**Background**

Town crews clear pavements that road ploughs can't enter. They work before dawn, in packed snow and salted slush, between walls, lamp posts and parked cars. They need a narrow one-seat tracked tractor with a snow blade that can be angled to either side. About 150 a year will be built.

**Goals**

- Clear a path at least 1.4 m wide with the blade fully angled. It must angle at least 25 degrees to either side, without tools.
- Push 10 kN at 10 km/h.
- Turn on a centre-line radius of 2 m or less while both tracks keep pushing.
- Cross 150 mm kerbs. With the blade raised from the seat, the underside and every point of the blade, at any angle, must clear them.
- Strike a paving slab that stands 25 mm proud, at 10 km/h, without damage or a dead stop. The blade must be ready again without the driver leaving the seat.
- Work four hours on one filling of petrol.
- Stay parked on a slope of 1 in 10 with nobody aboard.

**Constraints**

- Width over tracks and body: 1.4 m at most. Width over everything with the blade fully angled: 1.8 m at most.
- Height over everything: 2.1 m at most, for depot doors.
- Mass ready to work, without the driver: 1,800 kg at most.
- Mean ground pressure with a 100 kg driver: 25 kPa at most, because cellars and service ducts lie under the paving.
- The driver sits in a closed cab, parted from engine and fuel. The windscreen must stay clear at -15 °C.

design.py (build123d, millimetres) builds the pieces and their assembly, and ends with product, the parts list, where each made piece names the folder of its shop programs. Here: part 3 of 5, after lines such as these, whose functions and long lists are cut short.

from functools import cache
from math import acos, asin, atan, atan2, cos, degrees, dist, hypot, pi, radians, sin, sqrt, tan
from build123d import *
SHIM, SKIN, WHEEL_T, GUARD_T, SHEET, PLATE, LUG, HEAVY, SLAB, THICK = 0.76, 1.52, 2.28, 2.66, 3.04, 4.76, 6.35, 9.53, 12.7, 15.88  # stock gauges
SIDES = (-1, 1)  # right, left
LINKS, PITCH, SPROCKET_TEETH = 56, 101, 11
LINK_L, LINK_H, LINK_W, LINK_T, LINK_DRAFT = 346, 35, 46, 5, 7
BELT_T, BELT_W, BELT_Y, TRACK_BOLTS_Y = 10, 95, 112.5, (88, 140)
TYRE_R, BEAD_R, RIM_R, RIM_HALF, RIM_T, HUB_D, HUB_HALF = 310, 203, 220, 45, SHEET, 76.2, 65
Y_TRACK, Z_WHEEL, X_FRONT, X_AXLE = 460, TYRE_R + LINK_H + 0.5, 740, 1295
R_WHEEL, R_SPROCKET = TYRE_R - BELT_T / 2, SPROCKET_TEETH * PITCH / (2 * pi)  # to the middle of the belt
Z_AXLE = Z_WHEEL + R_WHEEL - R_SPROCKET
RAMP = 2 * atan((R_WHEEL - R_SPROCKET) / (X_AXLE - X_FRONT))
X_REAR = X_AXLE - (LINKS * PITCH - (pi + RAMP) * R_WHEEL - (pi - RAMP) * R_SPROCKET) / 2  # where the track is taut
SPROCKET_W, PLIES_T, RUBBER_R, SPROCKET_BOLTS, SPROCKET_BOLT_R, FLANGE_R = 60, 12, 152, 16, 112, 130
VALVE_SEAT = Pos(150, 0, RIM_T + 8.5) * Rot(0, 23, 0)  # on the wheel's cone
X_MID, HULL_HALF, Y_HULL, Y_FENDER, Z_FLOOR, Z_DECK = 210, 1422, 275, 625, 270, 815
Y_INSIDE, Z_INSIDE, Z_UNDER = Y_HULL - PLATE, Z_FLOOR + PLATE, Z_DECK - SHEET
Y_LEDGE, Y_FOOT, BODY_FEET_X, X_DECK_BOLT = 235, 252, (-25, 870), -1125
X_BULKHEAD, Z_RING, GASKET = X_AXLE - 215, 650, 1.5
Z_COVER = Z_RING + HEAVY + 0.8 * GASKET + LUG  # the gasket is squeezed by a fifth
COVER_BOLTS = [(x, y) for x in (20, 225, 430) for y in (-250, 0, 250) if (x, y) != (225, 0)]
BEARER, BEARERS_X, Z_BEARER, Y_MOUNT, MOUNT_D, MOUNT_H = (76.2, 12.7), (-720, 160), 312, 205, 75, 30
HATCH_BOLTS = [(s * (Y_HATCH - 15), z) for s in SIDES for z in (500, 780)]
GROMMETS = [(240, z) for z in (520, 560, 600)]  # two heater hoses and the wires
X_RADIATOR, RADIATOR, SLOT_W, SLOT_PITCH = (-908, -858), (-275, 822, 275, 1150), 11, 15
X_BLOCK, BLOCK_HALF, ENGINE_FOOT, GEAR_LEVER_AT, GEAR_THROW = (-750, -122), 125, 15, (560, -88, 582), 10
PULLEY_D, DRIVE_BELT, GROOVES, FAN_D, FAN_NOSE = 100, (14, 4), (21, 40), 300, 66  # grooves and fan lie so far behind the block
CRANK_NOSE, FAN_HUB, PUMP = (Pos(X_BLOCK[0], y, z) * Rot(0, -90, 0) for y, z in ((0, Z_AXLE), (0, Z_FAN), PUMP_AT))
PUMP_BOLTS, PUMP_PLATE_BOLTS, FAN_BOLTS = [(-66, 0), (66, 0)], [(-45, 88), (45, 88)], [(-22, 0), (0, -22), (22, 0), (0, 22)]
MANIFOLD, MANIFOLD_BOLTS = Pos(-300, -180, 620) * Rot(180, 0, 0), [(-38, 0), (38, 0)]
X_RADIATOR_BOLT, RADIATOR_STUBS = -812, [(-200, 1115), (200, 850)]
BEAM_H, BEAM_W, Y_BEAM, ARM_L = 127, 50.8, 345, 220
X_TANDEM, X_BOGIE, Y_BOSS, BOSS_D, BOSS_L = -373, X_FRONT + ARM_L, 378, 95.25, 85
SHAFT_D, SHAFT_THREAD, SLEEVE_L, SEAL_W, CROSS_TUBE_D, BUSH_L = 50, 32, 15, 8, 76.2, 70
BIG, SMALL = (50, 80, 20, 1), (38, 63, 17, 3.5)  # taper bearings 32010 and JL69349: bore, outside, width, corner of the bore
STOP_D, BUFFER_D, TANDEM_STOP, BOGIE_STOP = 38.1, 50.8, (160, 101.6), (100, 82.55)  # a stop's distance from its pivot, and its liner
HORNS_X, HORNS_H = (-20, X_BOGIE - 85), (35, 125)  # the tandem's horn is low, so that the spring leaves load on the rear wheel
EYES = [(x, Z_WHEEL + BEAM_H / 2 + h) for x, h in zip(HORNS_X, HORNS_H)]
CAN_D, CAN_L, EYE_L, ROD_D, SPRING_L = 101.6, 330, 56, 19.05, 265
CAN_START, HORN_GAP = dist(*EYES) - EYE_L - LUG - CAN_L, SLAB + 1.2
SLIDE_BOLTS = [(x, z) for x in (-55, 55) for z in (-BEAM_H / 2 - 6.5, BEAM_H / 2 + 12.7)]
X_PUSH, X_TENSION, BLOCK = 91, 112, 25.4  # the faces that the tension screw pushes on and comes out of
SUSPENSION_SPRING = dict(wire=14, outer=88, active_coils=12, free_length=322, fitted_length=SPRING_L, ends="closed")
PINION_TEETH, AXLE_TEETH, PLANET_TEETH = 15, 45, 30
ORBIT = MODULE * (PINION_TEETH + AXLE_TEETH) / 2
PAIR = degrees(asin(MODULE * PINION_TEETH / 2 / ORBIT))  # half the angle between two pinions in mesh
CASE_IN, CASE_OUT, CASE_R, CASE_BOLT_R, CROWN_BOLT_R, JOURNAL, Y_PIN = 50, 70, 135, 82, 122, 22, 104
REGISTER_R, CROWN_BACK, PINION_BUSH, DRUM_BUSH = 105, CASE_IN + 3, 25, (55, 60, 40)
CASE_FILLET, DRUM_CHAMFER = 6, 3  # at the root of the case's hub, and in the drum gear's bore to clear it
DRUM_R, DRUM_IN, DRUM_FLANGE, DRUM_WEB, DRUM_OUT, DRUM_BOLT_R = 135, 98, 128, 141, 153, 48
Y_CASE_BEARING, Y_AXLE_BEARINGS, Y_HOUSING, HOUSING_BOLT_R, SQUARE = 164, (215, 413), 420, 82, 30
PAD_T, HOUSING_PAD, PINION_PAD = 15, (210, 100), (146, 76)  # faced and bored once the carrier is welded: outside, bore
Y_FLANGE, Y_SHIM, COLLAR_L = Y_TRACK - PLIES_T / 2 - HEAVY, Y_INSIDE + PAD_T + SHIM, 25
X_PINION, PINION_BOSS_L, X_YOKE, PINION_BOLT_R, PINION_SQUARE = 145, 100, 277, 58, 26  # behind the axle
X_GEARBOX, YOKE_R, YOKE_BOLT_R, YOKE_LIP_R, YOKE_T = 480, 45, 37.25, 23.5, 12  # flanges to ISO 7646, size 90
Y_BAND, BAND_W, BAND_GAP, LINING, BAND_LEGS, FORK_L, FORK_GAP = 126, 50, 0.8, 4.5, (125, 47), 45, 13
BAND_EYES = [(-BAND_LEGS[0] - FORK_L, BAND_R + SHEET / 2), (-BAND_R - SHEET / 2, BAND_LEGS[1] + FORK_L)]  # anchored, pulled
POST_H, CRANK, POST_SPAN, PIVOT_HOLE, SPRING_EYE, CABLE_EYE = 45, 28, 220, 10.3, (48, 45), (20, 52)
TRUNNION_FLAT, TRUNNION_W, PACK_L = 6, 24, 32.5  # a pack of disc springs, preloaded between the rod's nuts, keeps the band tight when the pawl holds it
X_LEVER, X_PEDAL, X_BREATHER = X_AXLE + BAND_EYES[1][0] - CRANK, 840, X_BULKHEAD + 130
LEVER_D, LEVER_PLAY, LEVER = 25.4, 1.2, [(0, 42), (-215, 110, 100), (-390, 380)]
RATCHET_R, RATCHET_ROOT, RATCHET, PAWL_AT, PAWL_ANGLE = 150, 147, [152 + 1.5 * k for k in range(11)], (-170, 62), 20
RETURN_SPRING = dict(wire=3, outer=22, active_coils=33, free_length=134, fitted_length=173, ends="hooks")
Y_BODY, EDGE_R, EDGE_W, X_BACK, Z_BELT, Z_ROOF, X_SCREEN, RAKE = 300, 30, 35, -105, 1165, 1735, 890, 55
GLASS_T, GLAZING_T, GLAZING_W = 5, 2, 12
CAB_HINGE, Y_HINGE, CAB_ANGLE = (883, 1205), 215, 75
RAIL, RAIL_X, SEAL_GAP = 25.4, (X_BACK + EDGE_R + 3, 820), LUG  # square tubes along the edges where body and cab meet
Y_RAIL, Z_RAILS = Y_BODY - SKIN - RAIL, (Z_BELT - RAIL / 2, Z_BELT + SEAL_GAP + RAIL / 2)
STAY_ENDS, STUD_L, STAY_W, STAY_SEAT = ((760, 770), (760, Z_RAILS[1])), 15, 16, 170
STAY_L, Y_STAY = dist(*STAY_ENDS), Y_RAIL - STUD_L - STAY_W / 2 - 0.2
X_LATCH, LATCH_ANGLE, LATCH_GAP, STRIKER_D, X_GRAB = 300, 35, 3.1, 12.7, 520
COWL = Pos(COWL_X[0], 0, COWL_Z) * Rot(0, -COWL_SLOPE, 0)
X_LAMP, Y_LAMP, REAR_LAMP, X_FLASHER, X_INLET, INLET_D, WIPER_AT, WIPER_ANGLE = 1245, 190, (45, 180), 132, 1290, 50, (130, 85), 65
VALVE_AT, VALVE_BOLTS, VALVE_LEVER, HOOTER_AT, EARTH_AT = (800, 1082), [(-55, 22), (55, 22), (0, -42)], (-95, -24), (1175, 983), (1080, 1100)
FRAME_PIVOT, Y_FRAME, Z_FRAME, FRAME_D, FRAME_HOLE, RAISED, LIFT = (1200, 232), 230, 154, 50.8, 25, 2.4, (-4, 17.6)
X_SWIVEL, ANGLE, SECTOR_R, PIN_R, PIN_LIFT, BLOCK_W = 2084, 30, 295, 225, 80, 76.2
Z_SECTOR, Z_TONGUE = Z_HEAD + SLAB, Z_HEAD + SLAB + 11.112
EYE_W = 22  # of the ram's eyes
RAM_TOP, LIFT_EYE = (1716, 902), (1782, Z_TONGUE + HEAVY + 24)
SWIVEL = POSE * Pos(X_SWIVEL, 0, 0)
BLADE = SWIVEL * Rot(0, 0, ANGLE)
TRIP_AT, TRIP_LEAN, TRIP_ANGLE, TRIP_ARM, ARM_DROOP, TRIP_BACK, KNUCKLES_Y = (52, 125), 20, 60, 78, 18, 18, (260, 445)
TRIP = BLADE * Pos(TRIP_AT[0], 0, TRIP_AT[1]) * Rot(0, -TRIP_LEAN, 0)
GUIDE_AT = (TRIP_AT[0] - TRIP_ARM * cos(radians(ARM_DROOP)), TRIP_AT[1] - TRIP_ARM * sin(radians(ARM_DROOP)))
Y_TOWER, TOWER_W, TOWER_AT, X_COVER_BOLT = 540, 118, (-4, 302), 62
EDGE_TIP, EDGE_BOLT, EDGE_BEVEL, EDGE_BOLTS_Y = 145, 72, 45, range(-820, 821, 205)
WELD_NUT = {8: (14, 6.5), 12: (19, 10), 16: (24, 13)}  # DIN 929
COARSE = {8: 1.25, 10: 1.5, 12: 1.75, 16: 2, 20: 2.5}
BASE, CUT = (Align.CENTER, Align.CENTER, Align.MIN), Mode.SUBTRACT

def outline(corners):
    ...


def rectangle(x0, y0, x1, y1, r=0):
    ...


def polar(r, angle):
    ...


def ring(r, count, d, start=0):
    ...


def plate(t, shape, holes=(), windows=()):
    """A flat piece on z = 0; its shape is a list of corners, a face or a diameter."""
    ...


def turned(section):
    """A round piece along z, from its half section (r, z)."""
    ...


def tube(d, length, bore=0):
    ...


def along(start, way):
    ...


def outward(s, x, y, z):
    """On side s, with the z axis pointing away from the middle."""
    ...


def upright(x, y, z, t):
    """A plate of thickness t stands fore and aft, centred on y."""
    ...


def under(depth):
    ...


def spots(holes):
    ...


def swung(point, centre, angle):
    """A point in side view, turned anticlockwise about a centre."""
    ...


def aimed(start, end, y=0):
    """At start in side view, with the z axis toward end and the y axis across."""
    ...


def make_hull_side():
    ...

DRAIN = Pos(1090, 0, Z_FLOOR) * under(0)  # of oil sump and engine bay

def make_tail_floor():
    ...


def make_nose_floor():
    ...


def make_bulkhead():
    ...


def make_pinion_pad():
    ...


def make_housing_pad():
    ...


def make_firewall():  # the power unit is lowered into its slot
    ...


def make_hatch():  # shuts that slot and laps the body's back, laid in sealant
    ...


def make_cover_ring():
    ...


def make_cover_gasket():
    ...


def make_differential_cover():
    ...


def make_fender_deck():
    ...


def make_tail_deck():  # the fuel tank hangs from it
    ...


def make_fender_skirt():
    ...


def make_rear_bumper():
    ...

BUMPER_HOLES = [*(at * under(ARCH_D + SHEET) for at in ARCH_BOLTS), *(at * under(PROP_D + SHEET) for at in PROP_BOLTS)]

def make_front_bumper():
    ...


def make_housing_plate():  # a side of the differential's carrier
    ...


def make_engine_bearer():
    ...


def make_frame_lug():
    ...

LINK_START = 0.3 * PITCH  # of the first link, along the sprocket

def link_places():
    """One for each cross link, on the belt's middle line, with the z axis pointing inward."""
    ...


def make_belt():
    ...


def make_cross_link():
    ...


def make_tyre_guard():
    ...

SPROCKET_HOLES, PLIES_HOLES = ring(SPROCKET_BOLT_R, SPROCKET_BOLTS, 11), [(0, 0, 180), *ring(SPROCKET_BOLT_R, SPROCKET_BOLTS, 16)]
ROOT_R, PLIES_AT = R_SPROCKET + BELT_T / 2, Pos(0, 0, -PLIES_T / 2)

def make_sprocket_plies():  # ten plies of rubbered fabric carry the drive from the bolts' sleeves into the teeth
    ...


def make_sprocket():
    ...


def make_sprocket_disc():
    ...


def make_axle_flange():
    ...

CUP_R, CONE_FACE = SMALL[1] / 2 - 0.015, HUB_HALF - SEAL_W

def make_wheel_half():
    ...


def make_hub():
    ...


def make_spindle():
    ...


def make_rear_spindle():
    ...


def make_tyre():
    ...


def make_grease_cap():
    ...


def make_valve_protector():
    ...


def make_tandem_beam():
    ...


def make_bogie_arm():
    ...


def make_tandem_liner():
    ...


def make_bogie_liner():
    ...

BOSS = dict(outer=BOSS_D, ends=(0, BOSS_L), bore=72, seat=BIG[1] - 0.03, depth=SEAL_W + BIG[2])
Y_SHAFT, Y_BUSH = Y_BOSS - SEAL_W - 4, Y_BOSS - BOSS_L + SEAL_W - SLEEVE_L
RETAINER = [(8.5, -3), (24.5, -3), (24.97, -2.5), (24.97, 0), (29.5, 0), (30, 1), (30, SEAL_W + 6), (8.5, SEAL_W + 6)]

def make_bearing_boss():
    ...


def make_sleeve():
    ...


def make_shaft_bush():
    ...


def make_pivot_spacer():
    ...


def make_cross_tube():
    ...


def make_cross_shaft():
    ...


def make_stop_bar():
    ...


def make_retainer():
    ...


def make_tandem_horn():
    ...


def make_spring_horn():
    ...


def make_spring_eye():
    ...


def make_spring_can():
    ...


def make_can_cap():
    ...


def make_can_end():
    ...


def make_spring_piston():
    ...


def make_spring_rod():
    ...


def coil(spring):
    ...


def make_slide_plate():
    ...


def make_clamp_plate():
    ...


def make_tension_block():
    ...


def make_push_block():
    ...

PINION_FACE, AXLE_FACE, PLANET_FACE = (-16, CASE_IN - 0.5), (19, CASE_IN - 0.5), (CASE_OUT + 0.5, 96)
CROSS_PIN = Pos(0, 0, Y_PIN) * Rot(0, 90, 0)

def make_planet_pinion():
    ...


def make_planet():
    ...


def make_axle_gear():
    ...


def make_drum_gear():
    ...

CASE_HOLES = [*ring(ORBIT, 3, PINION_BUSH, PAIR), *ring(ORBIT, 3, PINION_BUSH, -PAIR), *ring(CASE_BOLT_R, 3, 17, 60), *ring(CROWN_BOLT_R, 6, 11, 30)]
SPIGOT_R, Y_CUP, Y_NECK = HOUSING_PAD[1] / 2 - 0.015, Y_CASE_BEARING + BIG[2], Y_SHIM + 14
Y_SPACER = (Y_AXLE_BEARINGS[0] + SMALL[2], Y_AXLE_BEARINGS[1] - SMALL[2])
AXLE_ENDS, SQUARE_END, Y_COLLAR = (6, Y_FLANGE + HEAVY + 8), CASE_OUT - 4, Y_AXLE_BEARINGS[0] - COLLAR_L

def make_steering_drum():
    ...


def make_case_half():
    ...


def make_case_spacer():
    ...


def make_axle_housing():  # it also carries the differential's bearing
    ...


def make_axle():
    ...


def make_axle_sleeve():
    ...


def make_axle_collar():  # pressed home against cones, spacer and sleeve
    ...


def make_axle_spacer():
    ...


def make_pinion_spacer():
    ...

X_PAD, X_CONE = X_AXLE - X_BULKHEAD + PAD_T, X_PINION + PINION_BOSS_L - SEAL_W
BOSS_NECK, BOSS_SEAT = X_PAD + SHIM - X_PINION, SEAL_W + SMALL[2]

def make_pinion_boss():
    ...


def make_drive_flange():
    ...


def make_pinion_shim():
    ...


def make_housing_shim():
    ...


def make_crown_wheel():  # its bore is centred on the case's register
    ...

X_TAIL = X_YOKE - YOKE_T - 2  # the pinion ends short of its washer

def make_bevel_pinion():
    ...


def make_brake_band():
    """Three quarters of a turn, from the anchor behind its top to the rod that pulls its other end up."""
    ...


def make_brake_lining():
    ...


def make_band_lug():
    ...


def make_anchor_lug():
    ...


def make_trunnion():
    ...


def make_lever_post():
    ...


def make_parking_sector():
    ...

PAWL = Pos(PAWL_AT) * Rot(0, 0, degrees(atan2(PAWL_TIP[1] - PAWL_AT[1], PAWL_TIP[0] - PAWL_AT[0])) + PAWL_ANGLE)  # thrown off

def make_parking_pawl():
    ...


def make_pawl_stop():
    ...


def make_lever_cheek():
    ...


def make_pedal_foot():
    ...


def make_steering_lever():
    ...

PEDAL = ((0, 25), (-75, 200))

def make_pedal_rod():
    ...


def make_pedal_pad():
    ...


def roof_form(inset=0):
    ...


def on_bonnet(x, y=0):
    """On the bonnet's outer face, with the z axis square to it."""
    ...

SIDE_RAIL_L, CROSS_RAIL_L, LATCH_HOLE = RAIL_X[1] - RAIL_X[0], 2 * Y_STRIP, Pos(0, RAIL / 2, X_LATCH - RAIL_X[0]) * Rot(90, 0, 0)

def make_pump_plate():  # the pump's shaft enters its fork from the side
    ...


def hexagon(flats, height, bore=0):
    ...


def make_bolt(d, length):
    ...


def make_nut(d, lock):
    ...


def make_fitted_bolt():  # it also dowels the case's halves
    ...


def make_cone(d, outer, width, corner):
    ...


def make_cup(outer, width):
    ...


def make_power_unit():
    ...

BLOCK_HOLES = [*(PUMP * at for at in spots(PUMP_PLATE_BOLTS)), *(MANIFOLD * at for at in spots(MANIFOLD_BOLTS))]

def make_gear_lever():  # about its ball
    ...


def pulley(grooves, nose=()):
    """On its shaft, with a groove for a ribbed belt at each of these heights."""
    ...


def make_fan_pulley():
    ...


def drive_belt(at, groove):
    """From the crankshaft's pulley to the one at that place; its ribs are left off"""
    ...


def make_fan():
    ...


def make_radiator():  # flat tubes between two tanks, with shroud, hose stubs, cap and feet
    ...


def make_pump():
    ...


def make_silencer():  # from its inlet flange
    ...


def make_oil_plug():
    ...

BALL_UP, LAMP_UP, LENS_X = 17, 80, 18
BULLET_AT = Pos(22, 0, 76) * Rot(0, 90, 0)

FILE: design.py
def make_rear_lamp_shell():  # a small bullet, about the ball of its mount
    with BuildPart() as part:
        with Locations(BULLET_AT):
            add(turned([(0, 0), (49, 0), (49, -9), (47, -9), (46, -52, 85), (10, -104, 14), (0, -104)]))
        Cylinder(15, 40, align=BASE)
        Sphere(10.02, mode=CUT)
    return part.part


def make_rear_lamp_lens():
    return BULLET_AT * turned([(0, 0), (45, 0), (45, 3), (22, 14, 60), (0, 14)])


def make_flasher_base():  # its foot lies on the roof's crown
    with BuildPart() as part:
        add(turned([(0, -5), (80, -5), (80, 1), (52, 10, 8), (52, 16), (0, 16)]))
        add(Pos(-X_FLASHER, 0, -Z_ROOF) * roof_form(-0.1), mode=CUT)
        add(Pos(0, 0, -20) * tube(12, 25, 6))
    return part.part


def make_flasher_dome():
    return turned([(45, 0), (48, 0), (44, 106, 32), (0, 106), (0, 103), (16, 103), (40, 80)])


def make_hooter():  # z points away from the body
    with BuildPart() as part:
        add(turned([(0, -20), (5, -20), (5, 0), (16, 0), (16, 4), (8, 6), (8, 70), (0, 70)]))
        with Locations(Pos(0, 0, 80) * Rot(0, 90, 0)):
            add(turned([(0, -12), (35, -12, 10), (45, 16), (65, 20), (67, 22), (67, 28), (65, 30), (52, 32), (50, 42, 5), (14, 44), (12, 50), (0, 50)]))
    return part.part


def make_wiper_motor():
    with BuildPart() as part:
        with Locations((15, -8, -SKIN)):
            Box(100, 46, 55, rotation=(180, 0, 0), align=BASE)
        add(Pos(0, 0, -2) * tube(12, 17))
        Cylinder(3.05, 40, mode=CUT)
    return part.part


def make_wiper_arm():
    with BuildPart() as part:
        add(turned([(2.98, 15.2), (8, 15.2), (8, 28), (0, 28), (0, 26), (2.98, 26)]))
        with BuildSketch(Plane.XY.offset(18)):
            add(outline([(-6, -3), (-1, 7), (-190, 135), (-235, 140), (-235, 133), (-193, 127)]))
        extrude(amount=6)
        with BuildSketch(Plane.XY.offset(-SKIN - GLAZING_T + 0.05)):
            with Locations(Pos(-232, 137) * Rot(0, 0, -50)):
                Rectangle(225, 7)
        extrude(amount=12)
        with Locations((-232, 137, 8)):
            Box(8, 8, 12, align=BASE)
    return part.part


PORTS = [((15, 84, 30), (-1, 0, 0)), ((26, -105, 22), (0, -1, 0)), ((-35, -32, 72), (0.6, -0.8, 0)), ((38, -32, 72), (0.8, -0.6, 0))]  # return, pressure, two services


def make_valve():  # x forward, y up, z away from the body
    with BuildPart() as part:
        add(plate(42, [(-70, -52, 12), (72, -52, 12), (72, 42, 12), (-70, 42, 12)]))
        for (x0, x1), y, d in (((-75, 90), -22, 40), ((85, 180), -22, 48), ((-120, -60), 18, 26)):
            add(Pos(x0, y, 36) * Rot(0, 90, 0) * turned([(0, 0), (d / 2 - 4, 0), (d / 2, 4), (d / 2, x1 - x0 - 4), (d / 2 - 4, x1 - x0), (0, x1 - x0)]))
        for (x, y, z), way in PORTS:
            bend = Vector(x, y, z) - Vector(way) * 16
            root = Vector(bend.X, max(-40, min(30, bend.Y)), min(z, 30))
            add(along(root, bend - root) * tube(22, (bend - root).length))
            with Locations(bend):
                Sphere(14)
            add(along(bend, way) * tube(24, 16))
            add(along((x, y, z), way) * Pos(0, 0, -12) * tube(16, 14), mode=CUT)
        with Locations((VALVE_LEVER[0] + 8, VALVE_LEVER[1] - 11, 30)):
            Box(44, 10, 26)
        with Locations((*VALVE_LEVER, 30)):
            Cylinder(4.05, 40, rotation=(90, 0, 0), mode=CUT)
        with Locations(*VALVE_BOLTS):
            Cylinder(5, 18, align=BASE, mode=CUT)
    return part.part


def make_valve_lever():  # about its pivot
    with BuildPart() as part:
        add(Rot(90, 0, 0) * turned([(0, -6), (11, -6), (11, 5.9), (4, 5.9), (4, 16.1), (7, 16.1), (7, 19), (0, 19)]))
        Cylinder(5, 110, rotation=(180, 0, 0), align=BASE)
        with Locations((0, 0, -110)):
            Sphere(14)
    return part.part


def make_hose_end():
    with BuildPart() as part:
        add(turned([(4, -10), (8, -10), (8, 0), (8, 22), (10.5, 24), (10.5, 60), (4, 60)]))
        add(hexagon(24, 14, 8))
    return part.part

def span(a, b, centre, angle):
    """The change in length between a and b, when b turns about the centre."""
    return dist(a, swung(b, centre, angle)) - dist(a, b)


RAM_FOOT = swung(LIFT_EYE, FRAME_PIVOT, RAISED)
RAM_L, RAM_STROKE = dist(RAM_TOP, RAM_FOOT), [span(RAM_TOP, RAM_FOOT, FRAME_PIVOT, a) for a in LIFT[::-1]]
STAY_STROKE = span(*STAY_ENDS, CAB_HINGE, -CAB_ANGLE)
RAM_PORTS, GLAND, PISTON_L = [Pos(34, 0, 45) * Rot(0, 90, 0), Pos(38, 0, 340) * under(0)], 340, 70


def eyed(section, z, outer, bore, width):
    """A round piece with an eye across it at z."""
    with BuildPart() as part:
        add(turned(section))
        with Locations(Pos(0, 0, z) * Rot(90, 0, 0)):
            Cylinder(outer / 2, width)
            Cylinder(bore / 2, 2 * width, mode=CUT)
    return part.part


def make_ram_barrel():  # bore 38.1, about its upper eye
    top = GLAND - PISTON_L - RAM_STROKE[1] + RAM_STROKE[0]
    with BuildPart() as part:
        add(eyed([(0, 0), (10, 0), (10, 24), (22.2, 26), (22.2, 385), (26, 385), (26, 415), (9.6, 415), (9.6, GLAND), (19.05, GLAND), (19.05, top), (0, top)], 0, 32, 12.2, EYE_W))
        with Locations((34, 0, GLAND + 20)):
            Box(30, 22, 16)
        with Locations(*RAM_PORTS):
            Cylinder(12, 14, rotation=(180, 0, 0), align=BASE)
            Cylinder(8, 11, rotation=(180, 0, 0), align=BASE, mode=CUT)
    return part.part


def make_ram_rod():
    low = GLAND - RAM_STROKE[1]
    return eyed([(0, low - PISTON_L), (19, low - PISTON_L), (19, low), (9.525, low), (9.525, RAM_L), (0, RAM_L)], RAM_L, 36, 16.2, EYE_W)


def make_stay_sleeve():
    seat, end = STAY_SEAT, STAY_SEAT + STAY_STROKE
    section = [(0, 0), (7, 0), (7, 20), (12.5, 26), (12.5, seat - 5), (18, seat - 5), (18, seat), (12.5, seat), (12.5, 350), (6.05, 350), (6.05, end), (10, end), (10, seat - 25), (0, seat - 25)]
    return eyed(section, 0, 28, 12, STAY_W)


def make_stay_rod():
    return turned([(0, STAY_SEAT - 20), (9.98, STAY_SEAT - 20), (9.98, STAY_SEAT), (6, STAY_SEAT), (6, STAY_L - 30), (0, STAY_L - 30)])


def make_stay_eye():
    return eyed([(6, -50), (9.5, -50), (9.5, -40), (7.5, -38), (7.5, 0), (0, 0), (0, -28), (6, -28)], 0, 32, 12, STAY_W)


def make_eye_bolt(d, length, eye):
    return eyed(rectangle(0, 0, d / 2, length), 0, *eye)


def make_screw(d, length, head):
    """A screw with a round head, from the corners of that head."""
    return turned([(0, -length), (d / 2, -length), *head])


def return_spring_place(foot):
    """A return spring, from the eye of a lever or pedal to the eye of its post."""
    return foot * aimed(SPRING_EYE, (POST_SPAN, 0)) * Pos(0, 0, 1.6) * Rot(0, 0, 90)


if __name__ == "__main__":
    PIECES, AT = {}, {}

    def made(name, piece, material, places, finish="#8a8f8c paint", folder=None):
        return copies(name, piece, places, folder=folder or name.lower().replace(" ", "_"), material=material, finish=finish)

    def bought(name, piece, sold_as, places, finish="zinc steel", **words):
        return copies(name, piece, places, bought=sold_as, finish=finish, **words)

    def copies(name, piece, places, **words):
        PIECES[name], AT[name] = words, list(places)
        return [at * piece for at in AT[name]]

    def bolts(name, d, length, places):
        return bought(name, make_bolt(d, length), f"ISO4017 M{d}x{length}", places)

    def pivots(name, d, length, grip, places):
        shank = round(grip - 2)
        return bought(name, make_bolt(d, length), f"hexagon pivot bolt M{d} x {length}, 8.8, with a plain shank of {shank}", places, material="steel",
                      threads=[thread(True, d, COARSE[d], (0, 0, -shank), (0, 0, -length))])

    def bush(name, bore, outer, length, places, kind="ISO 3547 wrapped bronze bush"):
        return bought(name, tube(outer + 0.03, length, bore + 0.02), f"{kind} {bore} x {outer} x {length}", places, "bronze", material="phosphor bronze")

    def nuts(name, d, places, lock=True):
        return bought(name, make_nut(d, lock), f"{'ISO10511' if lock else 'ISO4032'} M{d}", places)

    def weld_nuts(name, d, places):
        return bought(name, hexagon(*WELD_NUT[d], d), f"DIN 929 M{d} weld nut", places, STEEL, material="steel", threads=[thread(False, d, COARSE[d], (0, 0, 0), (0, 0, WELD_NUT[d][1]))])

    def behind(name, grip):
        return [at * under(grip) for at in AT[name]]

    def on(name, *places):
        return [at * place for at in AT[name] for place in places]

    S235, S355, DC01, IRON, GEAR_STEEL, ALLOY = "mild steel S235", "structural steel S355", "steel DC01", "ductile iron", "case-hardening steel 16MnCr5", "alloy steel 42CrMo4"
    DARK, BLACK, STEEL = "#34363a paint", "black rubber", "steel"
    TURN, HERE = Rot(0, 0, 180), [Pos()]
    ENDS = [Pos(X_MID, 0), Pos(X_MID, 0) * TURN]
    TRACKS = [Pos(0, s * Y_TRACK) * at for s in SIDES for at in link_places()]
    WHEELS = [outward(s, x, Y_TRACK, Z_WHEEL) for s in SIDES for x in (X_REAR, 0, X_FRONT)]
    BOSSES = [outward(s, x, Y_BOSS, Z_WHEEL) * under(0) for s in SIDES for x in (X_TANDEM, X_BOGIE)]
    STOP_BARS = [X_TANDEM + TANDEM_STOP[0], X_BOGIE + BOGIE_STOP[0]]
    BUFFERS = [outward(s, x, Y_BEAM - BEAM_W / 2, Z_WHEEL) for x in STOP_BARS for s in SIDES]
    both_ends = lambda length, depth: (Pos(0, 0, depth), Pos(0, 0, length - depth) * under(0))
    HUB_BEARINGS = (Pos(0, 0, -CONE_FACE), Pos(0, 0, CONE_FACE) * under(0))
    AXLES = [outward(s, X_AXLE, 0, Z_AXLE) for s in SIDES]
    AXLE_BEARINGS = (Pos(0, 0, Y_AXLE_BEARINGS[0]), Pos(0, 0, Y_AXLE_BEARINGS[1]) * under(0))
    BEVEL = Pos(X_AXLE, 0, Z_AXLE) * Rot(0, -90, 0)
    CRANKSHAFT = Pos(X_GEARBOX, 0, Z_AXLE) * Rot(0, 90, 0)

    # A right pinion turns a tooth to its mate and a left one a gap; the other gears follow from them.
    meshed = lambda teeth, mate: [at * Rot(0, 0, PAIR + 180 / mate - (90 * s - PAIR - 180) * teeth / mate) for s, at in zip(SIDES, AXLES)]
    PINIONS = [at * Rot(0, 0, 120 * k) * Pos(*polar(ORBIT, PAIR)) * Rot(0, 0, 90 * s) for s, at in zip(SIDES, AXLES) for k in range(3)]
    AXLE_GEARS, DRUMS = meshed(PINION_TEETH, AXLE_TEETH), meshed(PLANET_TEETH, PLANET_TEETH)
    SPROCKET_TURN = degrees(RAMP + LINK_START / R_SPROCKET) - 90
    SPROCKETS = [outward(s, X_AXLE, Y_TRACK, Z_AXLE) * Rot(0, 0, -s * SPROCKET_TURN) for s in SIDES]

    STEP, Y_CHEEK = LUG + 0.4, (LEVER_D + LUG) / 2
    Y_POST = Y_CHEEK + LUG + LEVER_PLAY / 2
    LEVERS = [(Pos(X_LEVER, s * Y_BAND, Z_COVER + POST_H), s) for s in SIDES]
    PEDALS = [(Pos(X_PEDAL, s * Y_BAND, Z_INSIDE + POST_H) * TURN, -s) for s in SIDES]
    BAND_PINS = [Pos(X_AXLE + x, s * Y_BAND, Z_AXLE + z) for s in SIDES for x, z in BAND_EYES]
    SPRUNG = [*(at * Pos(0, -s * Y_CHEEK) for at, s in LEVERS), *(at for at, _ in PEDALS)]
    flat = lambda y=0: upright(0, y, 0, LUG)
    STRUTS_AT = [aimed(*EYES, s * Y_BEAM) for s in SIDES]
    CANS = [at * Pos(0, 0, CAN_START) for at in STRUTS_AT]
    horns = lambda x: [upright(x, s * Y_BEAM + e * (HORN_GAP + LUG) / 2, Z_WHEEL + BEAM_H / 2, LUG) for s in SIDES for e in SIDES]
    SIDE_PANES = [upright(0, s * (Y_BODY - SKIN - GLAZING_T / 2), 0, GLAZING_T) for s in SIDES]
    side_rail = lambda s, z: Pos(RAIL_X[0], s * (Y_RAIL + RAIL / 2), z) * Rot(0, 90, 0)
    cross_rail = lambda at: at * upright(0, 0, 0, CROSS_RAIL_L)
    LATCH = outward(1, X_LATCH, Y_BODY, Z_RAILS[1])
    MOUNTS = [*(on_bonnet(X_LAMP, s * Y_LAMP) for s in SIDES), COWL * Pos(REAR_LAMP)]
    LAMPS = [Pos((at * Pos(0, 0, BALL_UP)).position) * Rot(0, 0, turn) for at, turn in zip(MOUNTS, (0, 0, 180))]
    VALVE = outward(-1, VALVE_AT[0], Y_BODY, VALVE_AT[1])
    RAM, STAYS = aimed(RAM_TOP, RAM_FOOT), [aimed(*STAY_ENDS, s * Y_STAY) for s in SIDES]
    PIN = SWIVEL * Pos(-PIN_R, 0, Z_TONGUE + HEAVY)
    GUIDES = [BLADE * aimed(GUIDE_AT, TOWER_AT, s * Y_TOWER) for s in SIDES]
    EDGE = TRIP * Pos(TRIP_BACK + LUG + HEAVY, 0, -EDGE_TIP) * Plane(origin=(0, 0, 0), x_dir=(0, -1, 0), z_dir=(-1, 0, 0)).location
    ACROSS = Plane.YZ.location
    BUTTON = [(4, 0), (7, 0), (7, 1), (3, 4.4), (0, 4.4)]
    thread = lambda male, d, pitch, a, b: {"male": male, "d": d, "pitch": pitch, "from": list(a), "to": list(b)}
    STUD = [thread(True, 10, 1.5, (0, 0, 0), (0, 0, -20))]
    port = lambda at: thread(False, 16, 1.5, at.position, (at * Pos(0, 0, -11)).position)
    tapped = lambda d, places, depth: [thread(False, d, COARSE[d], at.position, (at * Pos(0, 0, -depth)).position) for at in places]
    TAPER, BIG_TAPER, SEAL = "taper roller bearing JL69349/JL69310", "taper roller bearing 32010", "lip seal 50 x 63 x 6"
    COCK, STAY_UNIT = "fuel cock M16 x 1.5 for 8 mm line", "telescopic friction stay, 80 N, with spring seat"
    VALVE_UNIT, CYLINDER = "four-way hydraulic valve with float detent and relief, 100 bar", "double-acting hydraulic cylinder 38 x 19, 100 bar"
    LAMP, BULLET, WIPER = "sealed beam lamp 12 V 35 W with swivel mount", "bullet lamp 12 V 21 W with swivel mount", "wiper motor 12 V 20 W with worm gear"
    POWER, PUMP_UNIT = "petrol engine 85 kW with starter, generator, clutch and 3-speed gearbox", "hydraulic gear pump 6 cm3, 100 bar, with pulley"
    OIL_PLUG = "push-in oil filler plug 30 with breather"

    assembly = Compound(children=[
        *made("Hull side", make_hull_side(), S235, [upright(X_MID, s * (Y_HULL - PLATE / 2), 0, PLATE) for s in SIDES]),  # Hull side
        *made("Nose floor", make_nose_floor(), S235, ENDS[:1]),  # Nose floor
        *made("Tail floor", make_tail_floor(), S235, ENDS[1:]),  # Tail floor
        *made("Bulkhead", make_bulkhead(), S355, [Pos(X_BULKHEAD, 0, Z_AXLE) * ACROSS]),  # Bulkhead
        *made("Cover ring", make_cover_ring(), S235, [Pos(X_BULKHEAD, 0, Z_RING)]),  # Cover ring
        *made("Housing plate", make_housing_plate(), S355, [upright(X_AXLE, s * (Y_INSIDE - HEAVY / 2), Z_AXLE, HEAVY) for s in SIDES]),  # Housing plate
        *made("Housing pad", make_housing_pad(), S355, [at * Pos(0, 0, Y_INSIDE) for at in AXLES]),  # Housing pad
        *made("Pinion pad", make_pinion_pad(), S355, [BEVEL * Pos(0, 0, X_PAD - PAD_T)]),  # Pinion pad
        *made("Firewall", make_firewall(), S235, [Pos(X_BACK, 0) * ACROSS]),  # Firewall
        *made("Hatch", make_hatch(), DC01, on("Firewall", Pos(0, 0, -SKIN))),  # Hatch
        *bolts("Hatch bolt", 8, 16, on("Hatch", *(Pos(p) * under(0) for p in HATCH_BOLTS))),  # Hatch bolt
        *weld_nuts("Hatch nut", 8, behind("Hatch bolt", SKIN + SHEET)),  # Hatch nut
        *bought("Firewall grommet", turned([(10.5, -2), (17.5, -2), (17.5, 0), (16.2, 0), (16.2, SHEET), (19, SHEET), (19, SHEET + 2), (10.5, SHEET + 2)]), "grommet 21 x 32",
                on("Firewall", *spots(GROMMETS)), BLACK, material="rubber EPDM"),  # Firewall grommet
        *made("Engine bearer", make_engine_bearer(), S235, [Pos(x, 0, Z_BEARER - BEARER[1]) for x in BEARERS_X]),  # Engine bearer
        *made("Fender deck", make_fender_deck(), S355, [Pos(0, 0, Z_DECK) * under(0), Pos(0, 0, Z_UNDER)]),  # Fender deck
        *made("Tail deck", make_tail_deck(), S235, [Pos(0, 0, Z_DECK)]),  # Tail deck
        *made("Fender skirt", make_fender_skirt(), S235, [upright(X_MID, s * (Y_FENDER - SHEET / 2), 0, SHEET) for s in SIDES]),  # Fender skirt
        *made("Front bumper", make_front_bumper(), S355, ENDS[:1]),  # Front bumper
        *made("Rear bumper", make_rear_bumper(), S235, ENDS[1:]),  # Rear bumper
        *weld_nuts("Bumper nut", 12, BUMPER_HOLES),  # Bumper nut
        *weld_nuts("Drain nut", 12, [at * DRAIN for at in ENDS]),  # Drain nut
        *bolts("Drain plug", 12, 12, on("Drain nut", Pos(0, 0, WELD_NUT[12][1]))),  # Drain plug
        *made("Frame lug", make_frame_lug(), S235, [upright(FRAME_PIVOT[0], s * (Y_FRAME + e * (FRAME_D + HEAVY + 1) / 2), FRAME_PIVOT[1], HEAVY) for s in SIDES for e in SIDES]),  # Frame lug
        *made("Anchor lug", make_anchor_lug(), S355, [at * upright(0, 0, 0, SLAB) for at in BAND_PINS[::2]]),  # Anchor lug
        *made("Cross tube", make_cross_tube(), S355, [outward(1, x, 5 - Y_BUSH, Z_WHEEL) for x in (X_TANDEM, X_BOGIE)]),  # Cross tube
        *made("Shaft bush", make_shaft_bush(), S355, [outward(s, x, Y_BUSH - BUSH_L, Z_WHEEL) for x in (X_TANDEM, X_BOGIE) for s in SIDES]),  # Shaft bush
        *made("Cross shaft", make_cross_shaft(), ALLOY, [outward(1, x, 0, Z_WHEEL) for x in (X_TANDEM, X_BOGIE)], STEEL),  # Cross shaft
        *made("Stop bar", make_stop_bar(), S355, [outward(1, x, -Y_BEAM - BEAM_W / 2, Z_WHEEL) for x in STOP_BARS]),  # Stop bar
        *bought("Stop buffer", tube(BUFFER_D, BEAM_W, 0.97 * STOP_D), "polyurethane bush 2 x 2 inch for a 1 1/2 inch bar, 90 Shore A", BUFFERS, BLACK, material="TPU"),  # Stop buffer

        *made("Case half", make_case_half(), IRON, AXLES, "cast iron"),  # Case half
        *bush("Pinion bush", JOURNAL, PINION_BUSH, CASE_OUT - CASE_IN, on("Case half", *(Pos(x, y, CASE_IN) for x, y, _ in CASE_HOLES[:6]))),  # Pinion bush
        *made("Case spacer", make_case_spacer(), S355, [AXLES[1] * Pos(x, y, -CASE_IN) for x, y, _ in ring(CASE_BOLT_R, 3, 0, 60)], STEEL),  # Case spacer
        *bought("Case bolt", make_fitted_bolt(), "fitted bolt M16 x 160, shank 17", on("Case spacer", Pos(0, 0, CASE_IN + CASE_OUT)), STEEL, material="steel",
                threads=[thread(True, 16, 2, (0, 0, -132), (0, 0, -160))]),  # Case bolt
        *nuts("Case nut", 16, behind("Case bolt", 2 * CASE_OUT)),  # Case nut
        *bought("Crown wheel", make_crown_wheel(), "crown wheel, 52 teeth, module 5.5, of a matched set", AXLES[1:], STEEL, material=GEAR_STEEL,
                threads=tapped(10, [Pos(x, y, CROWN_BACK) for x, y, _ in ring(CROWN_BOLT_R, 6, 0, 30)], 15)),  # Crown wheel
        *bolts("Crown bolt", 10, 30, on("Crown wheel", *(Pos(x, y, CASE_OUT) for x, y, _ in ring(CROWN_BOLT_R, 6, 0, 30)))),  # Crown bolt
        *made("Planet pinion", make_planet_pinion(), GEAR_STEEL, PINIONS, STEEL),  # Planet pinion
        *made("Planet", make_planet(), GEAR_STEEL, PINIONS, STEEL),  # Planet
        *bought("Planet pin", Pos(0, 0, -20) * tube(10.04, 40, 6), "ISO 8752 10x40 spring pin", on("Planet", CROSS_PIN), STEEL, material="spring steel"),  # Planet pin
        *made("Axle gear", make_axle_gear(), GEAR_STEEL, AXLE_GEARS, STEEL),  # Axle gear
        *made("Drum gear", make_drum_gear(), GEAR_STEEL, DRUMS, STEEL),  # Drum gear
        *bush("Drum bush", *DRUM_BUSH, on("Drum gear", *(Pos(0, 0, PLANET_FACE[0] + CASE_FILLET) * at for at in both_ends(Y_CASE_BEARING - CASE_OUT - CASE_FILLET - 1, 0)))),  # Drum bush
        *made("Steering drum", make_steering_drum(), "cast iron", DRUMS, "cast iron"),  # Steering drum
        *bolts("Drum bolt", 10, 25, on("Drum gear", *(Pos(x, y, DRUM_OUT) for x, y, _ in ring(DRUM_BOLT_R, 6, 0)))),  # Drum bolt

        *bought("Case cone", make_cone(*BIG), BIG_TAPER, on("Case half", Pos(0, 0, Y_CASE_BEARING)), STEEL),  # Case cone
        *bought("Case cup", make_cup(*BIG[1:3]), BIG_TAPER, AT["Case cone"], STEEL),  # Case cup
        *bought("Bevel pinion", make_bevel_pinion(), "bevel pinion, 10 teeth, module 5.5, of a matched set", [BEVEL], STEEL, material=GEAR_STEEL, threads=tapped(12, [Pos(0, 0, X_TAIL)], 28)),  # Bevel pinion
        *made("Pinion boss", make_pinion_boss(), "cast iron", [BEVEL * Pos(0, 0, X_PINION)], DARK),  # Pinion boss
        *made("Pinion shim", make_pinion_shim(), DC01, [BEVEL * Pos(0, 0, X_PAD)], STEEL),  # Pinion shim
        *bought("Pinion cone", make_cone(*SMALL), TAPER, on("Pinion boss", *both_ends(PINION_BOSS_L, SEAL_W)), STEEL),  # Pinion cone
        *bought("Pinion cup", make_cup(*SMALL[1:3]), TAPER, AT["Pinion cone"], STEEL),  # Pinion cup
        *made("Pinion spacer", make_pinion_spacer(), S355, on("Pinion boss", Pos(0, 0, BOSS_SEAT)), STEEL),  # Pinion spacer
        *made("Drive flange", make_drive_flange(), ALLOY, [BEVEL], STEEL),  # Drive flange
        *bought("Pinion washer", tube(37, 3, 13), "ISO 7093 washer 12", [BEVEL * Pos(0, 0, X_YOKE - YOKE_T)], material="steel"),  # Pinion washer
        *bolts("Pinion screw", 12, 30, on("Pinion washer", Pos(0, 0, 3))),  # Pinion screw
        *bought("Pinion seal", tube(63.2, 6, 49.8), SEAL, on("Pinion boss", both_ends(PINION_BOSS_L, 0.5)[1]), BLACK, material="rubber NBR"),  # Pinion seal
        *bolts("Pinion bolt", 10, 30, on("Pinion boss", *(Pos(x, y, PINION_BOSS_L) for x, y, _ in ring(PINION_BOLT_R, 4, 0, 45)))),  # Pinion bolt
        *made("Brake band", make_brake_band(), S355, [Pos(X_AXLE, s * Y_BAND, Z_AXLE) for s in SIDES], STEEL),  # Brake band
        *bought("Brake lining", make_brake_lining(), "woven brake lining 50 x 4.5, oil-immersed grade", AT["Brake band"], "brown plastic", material="phenolic laminate"),  # Brake lining
        *made("Band lug", make_band_lug(), S355, [at * flat(e * (FORK_GAP + LUG) / 2) * Rot(0, 0, turn) for at, turn in zip(BAND_PINS, (0, -90) * 2) for e in SIDES], STEEL),  # Band lug
        *bought("Brake rod", make_eye_bolt(10, 200, (20, 10.2, 12)), "DIN 444 M10x200 eye bolt, threaded 80", BAND_PINS[1::2], STEEL, material="steel", threads=[thread(True, 10, 1.5, (0, 0, 200), (0, 0, 120))]),  # Brake rod
        *pivots("Brake bolt", 10, 40, FORK_GAP + 2 * LUG, [at * outward(s, 0, FORK_GAP / 2 + LUG, 0) for at, s in zip(BAND_PINS, (-1, -1, 1, 1))]),  # Brake bolt
        *nuts("Brake nut", 10, behind("Brake bolt", FORK_GAP + 2 * LUG)),  # Brake nut
        *made("Cover gasket", make_cover_gasket(), "rubber NBR", on("Cover ring", Pos(0, 0, HEAVY)), BLACK),  # Cover gasket
        *made("Differential cover", make_differential_cover(), S235, [Pos(X_BULKHEAD, 0, Z_COVER - LUG)]),  # Differential cover
        *bolts("Cover bolt", 8, 16, on("Differential cover", *(Pos(*p, LUG) for p in COVER_BOLTS))),  # Cover bolt
        *bought("Rod grommet", turned([(4.8, -LUG - 2), (10, -LUG - 2), (10, -LUG), (9.2, -LUG), (9.2, 0), (12, 0), (12, 2), (4.8, 2)]), "oil-proof grommet 10 x 18",
                [at * Pos(CRANK, 0, -POST_H) for at, _ in LEVERS], BLACK, material="rubber NBR"),  # Rod grommet
        *bought("Breather", make_oil_plug(), OIL_PLUG, [Pos(X_BREATHER, 0, Z_COVER)], BLACK, material="rubber NBR"),  # Breather
        *made("Lever post", make_lever_post(), S355, [*(at * flat(-s * Y_POST) for at, s in LEVERS), *(at * flat(e * STEP) for at, _ in PEDALS for e in SIDES), *(at * Pos(POST_SPAN, 0) * TURN * flat() for at in SPRUNG)]),  # Lever post
        *made("Parking sector", make_parking_sector(), S355, [at * flat(s * Y_POST) for at, s in LEVERS]),  # Parking sector
        *made("Lever cheek", make_lever_cheek(), S355, [at * flat(e * Y_CHEEK) for at, s in LEVERS for e in (-s, s)], DARK),  # Lever cheek
        *made("Steering lever", make_steering_lever(), S355, [at * upright(0, 0, 0, 0) for at, _ in LEVERS], DARK),  # Steering lever
        *bought("Grip", turned([(12.5, -105), (17, -105), (16, 5, 6), (0, 5), (0, 0), (12.5, 0)]), "rubber grip for 1 inch tube",
                on("Steering lever", along(LEVER[2], Vector(LEVER[2]) - Vector(LEVER[1][:2]))), BLACK, material="rubber"),  # Grip
        *made("Trunnion", make_trunnion(), S355, [at * Pos(CRANK, 0) for at, _ in LEVERS], "zinc steel"),  # Trunnion
        *bought("Spring pack", tube(22.5, PACK_L, 11.2), "24 disc springs DIN 2093 A 22.5, nested in fours, 33 long when free", on("Trunnion", Pos(0, 0, TRUNNION_FLAT)), "blackened steel", material="spring steel"),  # Spring pack
        *nuts("Adjusting nut", 10, on("Spring pack", Pos(0, 0, PACK_L))),  # Adjusting nut
        *nuts("Release nut", 10, behind("Trunnion", TRUNNION_FLAT)),  # Release nut
        *pivots("Lever bolt", 10, 65, 2 * Y_POST + LUG, [at * outward(s, 0, Y_POST + LUG / 2, 0) for at, s in LEVERS]),  # Lever bolt
        *nuts("Lever nut", 10, behind("Lever bolt", 2 * Y_POST + LUG)),  # Lever nut
        *made("Parking pawl", make_parking_pawl(), S355, [at * flat(s * (Y_CHEEK + LUG + 0.05)) * PAWL for at, s in LEVERS], "zinc steel"),  # Parking pawl
        *made("Pawl stop", make_pawl_stop(), S235, [at * flat(s * (Y_CHEEK + LUG)) * PAWL * Pos(30, 23) for at, s in LEVERS], DARK),  # Pawl stop
        *bought("Pawl washer", tube(20, 0.5, 10.5), "DIN137 M10", [at * outward(s, PAWL_AT[0], Y_CHEEK + 1.5 * LUG + 0.05, PAWL_AT[1]) for at, s in LEVERS]),  # Pawl washer
        *bolts("Pawl bolt", 10, 25, on("Pawl washer", Pos(0, 0, 0.55))),  # Pawl bolt
        *nuts("Pawl nut", 10, behind("Pawl washer", 2 * LUG + 0.05)),  # Pawl nut
        *made("Pedal foot", make_pedal_foot(), S355, [at * flat() for at, _ in PEDALS], DARK),  # Pedal foot
        *made("Pedal rod", make_pedal_rod(), S355, [at * aimed(*PEDAL, -s * (LUG + ROD_D) / 2) for at, s in PEDALS], DARK),  # Pedal rod
        *made("Pedal pad", make_pedal_pad(), S235, on("Pedal rod", Pos(0, 0, dist(*PEDAL))), DARK),  # Pedal pad
        *pivots("Pedal bolt", 10, 35, LUG + 2 * STEP, [at * outward(s, 0, STEP + LUG / 2, 0) for at, s in PEDALS]),  # Pedal bolt
        *nuts("Pedal nut", 10, behind("Pedal bolt", LUG + 2 * STEP)),  # Pedal nut
        *made("Return spring", coil(RETURN_SPRING), "spring steel", [return_spring_place(at) for at in SPRUNG], "blackened steel"),  # Return spring

        *made("Axle housing", make_axle_housing(), "cast iron", [AXLES[0], AXLES[1] * TURN], DARK),  # Axle housing
        *bolts("Housing bolt", 10, 30, on("Axle housing", *(Pos(x, y, Y_NECK) for x, y, _ in ring(HOUSING_BOLT_R, 6, 0)))),  # Housing bolt
        *made("Housing shim", make_housing_shim(), DC01, on("Axle housing", Pos(0, 0, Y_SHIM - SHIM)), STEEL),  # Housing shim
        *made("Axle", make_axle(), ALLOY, AXLE_GEARS, STEEL),  # Axle
        *made("Axle flange", make_axle_flange(), S355, [at * Pos(0, 0, Y_FLANGE - Y_TRACK) for at in SPROCKETS], DARK),  # Axle flange
        *made("Axle sleeve", make_axle_sleeve(), ALLOY, on("Axle", Pos(0, 0, Y_AXLE_BEARINGS[1])), STEEL),  # Axle sleeve
        *made("Axle spacer", make_axle_spacer(), S355, on("Axle", Pos(0, 0, Y_SPACER[0])), STEEL),  # Axle spacer
        *made("Axle collar", make_axle_collar(), ALLOY, on("Axle", Pos(0, 0, Y_COLLAR)), STEEL),  # Axle collar
        *bought("Axle cone", make_cone(*SMALL), TAPER, on("Axle housing", *AXLE_BEARINGS), STEEL),  # Axle cone
        *bought("Axle cup", make_cup(*SMALL[1:3]), TAPER, AT["Axle cone"], STEEL),  # Axle cup
        *bought("Axle seal", tube(63.2, 6, 49.8), SEAL, on("Axle housing", Pos(0, 0, Y_HOUSING - 6.5)), BLACK, material="rubber NBR"),  # Axle seal
        *made("Sprocket", make_sprocket(), "rubber NR", SPROCKETS, "#555555 rubber"),  # Sprocket
        *made("Sprocket plies", make_sprocket_plies(), "fabric", on("Sprocket", PLIES_AT), "#555555 fabric"),  # Sprocket plies
        *bought("Sprocket sleeve", tube(16, PLIES_T, 10.5), "steel spacer 10.5 x 16 x 12", on("Sprocket plies", *spots(SPROCKET_HOLES)), material="steel"),  # Sprocket sleeve
        *made("Sprocket disc", make_sprocket_disc(), DC01, on("Sprocket plies", Pos(0, 0, PLIES_T))),  # Sprocket disc
        *bolts("Sprocket bolt", 10, 40, on("Sprocket disc", *(Pos(x, y, WHEEL_T) for x, y, _ in SPROCKET_HOLES))),  # Sprocket bolt
        *nuts("Sprocket nut", 10, behind("Sprocket bolt", WHEEL_T + PLIES_T + HEAVY)),  # Sprocket nut

        *made("Tandem beam", make_tandem_beam(), S355, [Pos(X_TANDEM, s * Y_BEAM, Z_WHEEL) for s in SIDES], DARK),  # Tandem beam
        *made("Bogie arm", make_bogie_arm(), S355, [Pos(X_BOGIE, s * Y_BEAM, Z_WHEEL) for s in SIDES], DARK),  # Bogie arm
        *made("Tandem liner", make_tandem_liner(), S355, BUFFERS[:2], DARK),  # Tandem liner
        *made("Bogie liner", make_bogie_liner(), S355, BUFFERS[2:], DARK),  # Bogie liner
        *made("Bearing boss", make_bearing_boss(), S355, BOSSES, DARK),  # Bearing boss
        *bought("Pivot cone", make_cone(*BIG), BIG_TAPER, on("Bearing boss", *both_ends(BOSS_L, SEAL_W)), STEEL),  # Pivot cone
        *bought("Pivot cup", make_cup(*BIG[1:3]), BIG_TAPER, AT["Pivot cone"], STEEL),  # Pivot cup
        *made("Pivot spacer", make_pivot_spacer(), S355, on("Bearing boss", Pos(0, 0, BOSS["depth"])), STEEL),  # Pivot spacer
        *made("Sleeve", make_sleeve(), ALLOY, on("Bearing boss", Pos(0, 0, BOSS_L - SEAL_W)), STEEL),  # Sleeve
        *bought("Pivot seal", tube(80.2, 7, 59.8), "lip seal 60 x 80 x 7", on("Bearing boss", *both_ends(BOSS_L, 0.5)), BLACK, material="rubber NBR"),  # Pivot seal
        *made("Retainer", make_retainer(), S355, behind("Bearing boss", -SEAL_W), "zinc steel"),  # Retainer
        *bolts("Retainer bolt", 16, 45, on("Retainer", Pos(0, 0, RETAINER[-1][1]))),  # Retainer bolt
        *made("Tandem horn", make_tandem_horn(), S355, horns(HORNS_X[0]), DARK),  # Tandem horn
        *made("Spring horn", make_spring_horn(), S355, horns(HORNS_X[1]), DARK),  # Spring horn
        *made("Spring can", make_spring_can(), S235, CANS, DARK),  # Spring can
        *made("Can end", make_can_end(), S355, on("Spring can", Pos(0, 0, -LUG)), DARK),  # Can end
        *made("Can cap", make_can_cap(), S355, on("Spring can", Pos(0, 0, CAN_L)), DARK),  # Can cap
        *made("Suspension spring", coil(SUSPENSION_SPRING), "spring steel", CANS, "black paint"),  # Suspension spring
        *made("Spring piston", make_spring_piston(), S235, on("Spring can", Pos(0, 0, SPRING_L)), "zinc steel"),  # Spring piston
        *made("Spring rod", make_spring_rod(), S355, on("Spring can", Pos(0, 0, EYE_L - CAN_START)), "zinc steel"),  # Spring rod
        *made("Spring eye", make_spring_eye(), S355, [at * Pos(0, 0, z) * Rot(0, turn, 0) * upright(0, 0, 0, SLAB) for at in STRUTS_AT for z, turn in ((0, -90), (dist(*EYES), 90))], DARK),  # Spring eye
        *bush("Eye bush", 16, 18, 12, on("Spring eye", Pos(0, 0, SLAB / 2 - 6))),  # Eye bush
        *pivots("Horn bolt", 16, 50, HORN_GAP + 2 * LUG, [outward(s, x, Y_BEAM + HORN_GAP / 2 + LUG, z) for s in SIDES for x, z in EYES]),  # Horn bolt
        *nuts("Horn nut", 16, behind("Horn bolt", HORN_GAP + 2 * LUG)),  # Horn nut
        *made("Slide plate", make_slide_plate(), S355, [upright(X_REAR, s * (Y_BEAM + (BEAM_W + THICK) / 2), Z_WHEEL, THICK) for s in SIDES], DARK),  # Slide plate
        *made("Clamp plate", make_clamp_plate(), S355, [upright(X_REAR + x, s * (Y_BEAM - (BEAM_W + THICK) / 2), Z_WHEEL, THICK) for s in SIDES for x, _ in SLIDE_BOLTS[::2]], DARK),  # Clamp plate
        *bolts("Slide bolt", 12, 100, [outward(s, X_REAR + x, Y_BEAM + BEAM_W / 2 + THICK, Z_WHEEL + z) for s in SIDES for x, z in SLIDE_BOLTS]),  # Slide bolt
        *nuts("Slide nut", 12, behind("Slide bolt", BEAM_W + 2 * THICK)),  # Slide nut
        *made("Push block", make_push_block(), S235, [upright(X_REAR + X_PUSH - BLOCK / 2, s * Y_BEAM, Z_WHEEL + (BEAM_H + BLOCK) / 2, BEAM_W) for s in SIDES], DARK),  # Push block
        *made("Tension block", make_tension_block(), S235, [Pos(X_REAR + X_TENSION, s * Y_BEAM, Z_WHEEL + (BEAM_H + BLOCK) / 2) * Rot(0, 90, 0) for s in SIDES], DARK),  # Tension block
        *bolts("Tension screw", 12, 100, on("Tension block", Pos(0, 0, X_PUSH + 100 - X_TENSION))),  # Tension screw
        *nuts("Tension nut", 12, on("Tension block", Pos(0, 0, 40)), False),  # Tension nut
        *made("Spindle", make_spindle(), ALLOY, [at for k, at in enumerate(WHEELS) if k % 3], STEEL),  # Spindle
        *made("Rear spindle", make_rear_spindle(), ALLOY, WHEELS[::3], STEEL),  # Rear spindle

        *made("Hub", make_hub(), S355, WHEELS),  # Hub
        *made("Wheel half", make_wheel_half(), DC01, [at * Rot(0, 0, turn) * side for at, turn in zip(WHEELS, (-30, -110, 100) * 2) for side in (Pos(), under(0))]),  # Wheel half
        *bought("Tyre", make_tyre(), "tyre 4.50-16 with tube, 620 kPa", WHEELS, BLACK, material="rubber NR", grams=8000),  # Tyre
        *bought("Valve protector", make_valve_protector(), "tyre valve protector", on("Wheel half", VALVE_SEAT)[::2], "grey rubber", material="rubber EPDM"),  # Valve protector
        *bought("Wheel cone", make_cone(*SMALL), TAPER, on("Hub", *HUB_BEARINGS), STEEL),  # Wheel cone
        *bought("Wheel cup", make_cup(*SMALL[1:3]), TAPER, AT["Wheel cone"], STEEL),  # Wheel cup
        *bought("Wheel seal", tube(63.2, 6, 49.8), SEAL, on("Hub", Pos(0, 0, 0.5 - HUB_HALF)), BLACK, material="rubber NBR"),  # Wheel seal
        *bought("Wheel washer", tube(50, 6, 21), "DIN 6340 washer 21 x 50 x 6", on("Hub", Pos(0, 0, CONE_FACE)), material="steel"),  # Wheel washer
        *nuts("Wheel nut", 20, on("Wheel washer", Pos(0, 0, 6))),  # Wheel nut
        *bought("Grease cap", make_grease_cap(), "grease cap 63 with nipple", on("Hub", Pos(0, 0, HUB_HALF)), material="steel"),  # Grease cap

        *bought("Belt", make_belt(), "endless punched rubber and fabric belt 95 x 10", [Pos(0, s * Y_TRACK + e * BELT_Y) for s in SIDES for e in SIDES], BLACK, material="rubber NR"),  # Belt
        *made("Cross link", make_cross_link(), "steel C45", [at * Pos(0, 0, -BELT_T / 2) for at in TRACKS], "#77797a paint"),  # Cross link

        *made("Tyre guard", make_tyre_guard(), "steel C45", [at * Pos(0, 0, BELT_T / 2) * turn for track in (TRACKS[:LINKS], TRACKS[LINKS:]) for turn in (TURN, Pos()) for at in track], "#a5a7a5 paint"),  # Tyre guard
        *bolts("Track bolt", 8, 30, on("Tyre guard", *(Pos(0, y, GUARD_T) for y in TRACK_BOLTS_Y))),  # Track bolt
        *bought("Track nut", hexagon(13, 8, 8), "ISO 7042 M8 all-metal lock nut", behind("Track bolt", GUARD_T + BELT_T + LINK_T), material="steel", threads=tapped(8, [Pos(0, 0, 8)], 8)),  # Track nut

        *bought("Power unit", make_power_unit(), POWER, HERE, "#4a5560 paint", material="cast iron", grams=330000, threads=tapped(10, BLOCK_HOLES, 20)),  # Power unit
        *bought("Gear lever", make_gear_lever(), POWER, [Pos(GEAR_LEVER_AT)], "black paint", material="steel"),  # Gear lever
        *bought("Crank pulley", pulley(GROOVES), POWER, [CRANK_NOSE], STEEL),  # Crank pulley
        *bought("Fan pulley", make_fan_pulley(), POWER, [FAN_HUB], STEEL, threads=tapped(8, [Pos(*p, FAN_NOSE) for p in FAN_BOLTS], 16)),  # Fan pulley
        *bought("Fan", make_fan(), "six-blade radiator fan 300", [FAN_HUB * Pos(0, 0, FAN_NOSE)], "black paint", material="steel"),  # Fan
        *bolts("Fan bolt", 8, 16, on("Fan", *(Pos(*p, SHEET) for p in FAN_BOLTS))),  # Fan bolt
        *bought("Fan belt", drive_belt(FAN_HUB, GROOVES[1]), "stretch-fit ribbed belt 4PK 1340", [CRANK_NOSE], BLACK, material="rubber EPDM"),  # Fan belt
        *bought("Radiator", make_radiator(), "radiator 550 x 330 with shroud and pressure cap", HERE, "black paint", material="brass C260", grams=14000),  # Radiator
        *bolts("Radiator bolt", 8, 20, [Pos(X_RADIATOR_BOLT, s * Y_FOOT, RADIATOR[1] + 1) for s in SIDES]),  # Radiator bolt
        *bought("Silencer", make_silencer(), "silencer 100 x 290 with two-bolt flange", [MANIFOLD], STEEL, material="steel", grams=3500),  # Silencer
        *bolts("Silencer bolt", 10, 25, on("Silencer", *(Pos(*p, 8) for p in MANIFOLD_BOLTS))),  # Silencer bolt
        *made("Pump plate", make_pump_plate(), S235, [PUMP], DARK),  # Pump plate

        *bolts("Pump plate bolt", 10, 25, on("Pump plate", *(Pos(*p, HEAVY) for p in PUMP_PLATE_BOLTS))),  # Pump plate bolt
        *bought("Pump", make_pump(), PUMP_UNIT, [PUMP], "#55585a paint", material="cast iron", grams=3500, threads=tapped(8, spots(PUMP_BOLTS), 14)),  # Pump
        *bought("Pump pulley", pulley(GROOVES[:1]), PUMP_UNIT, [PUMP], STEEL),  # Pump pulley
        *bolts("Pump bolt", 8, 20, on("Pump plate", *(Pos(*p, HEAVY) for p in PUMP_BOLTS))),  # Pump bolt
        *bought("Pump belt", drive_belt(PUMP, GROOVES[0]), "stretch-fit ribbed belt 4PK 955", [CRANK_NOSE], BLACK, material="rubber EPDM"),  # Pump belt
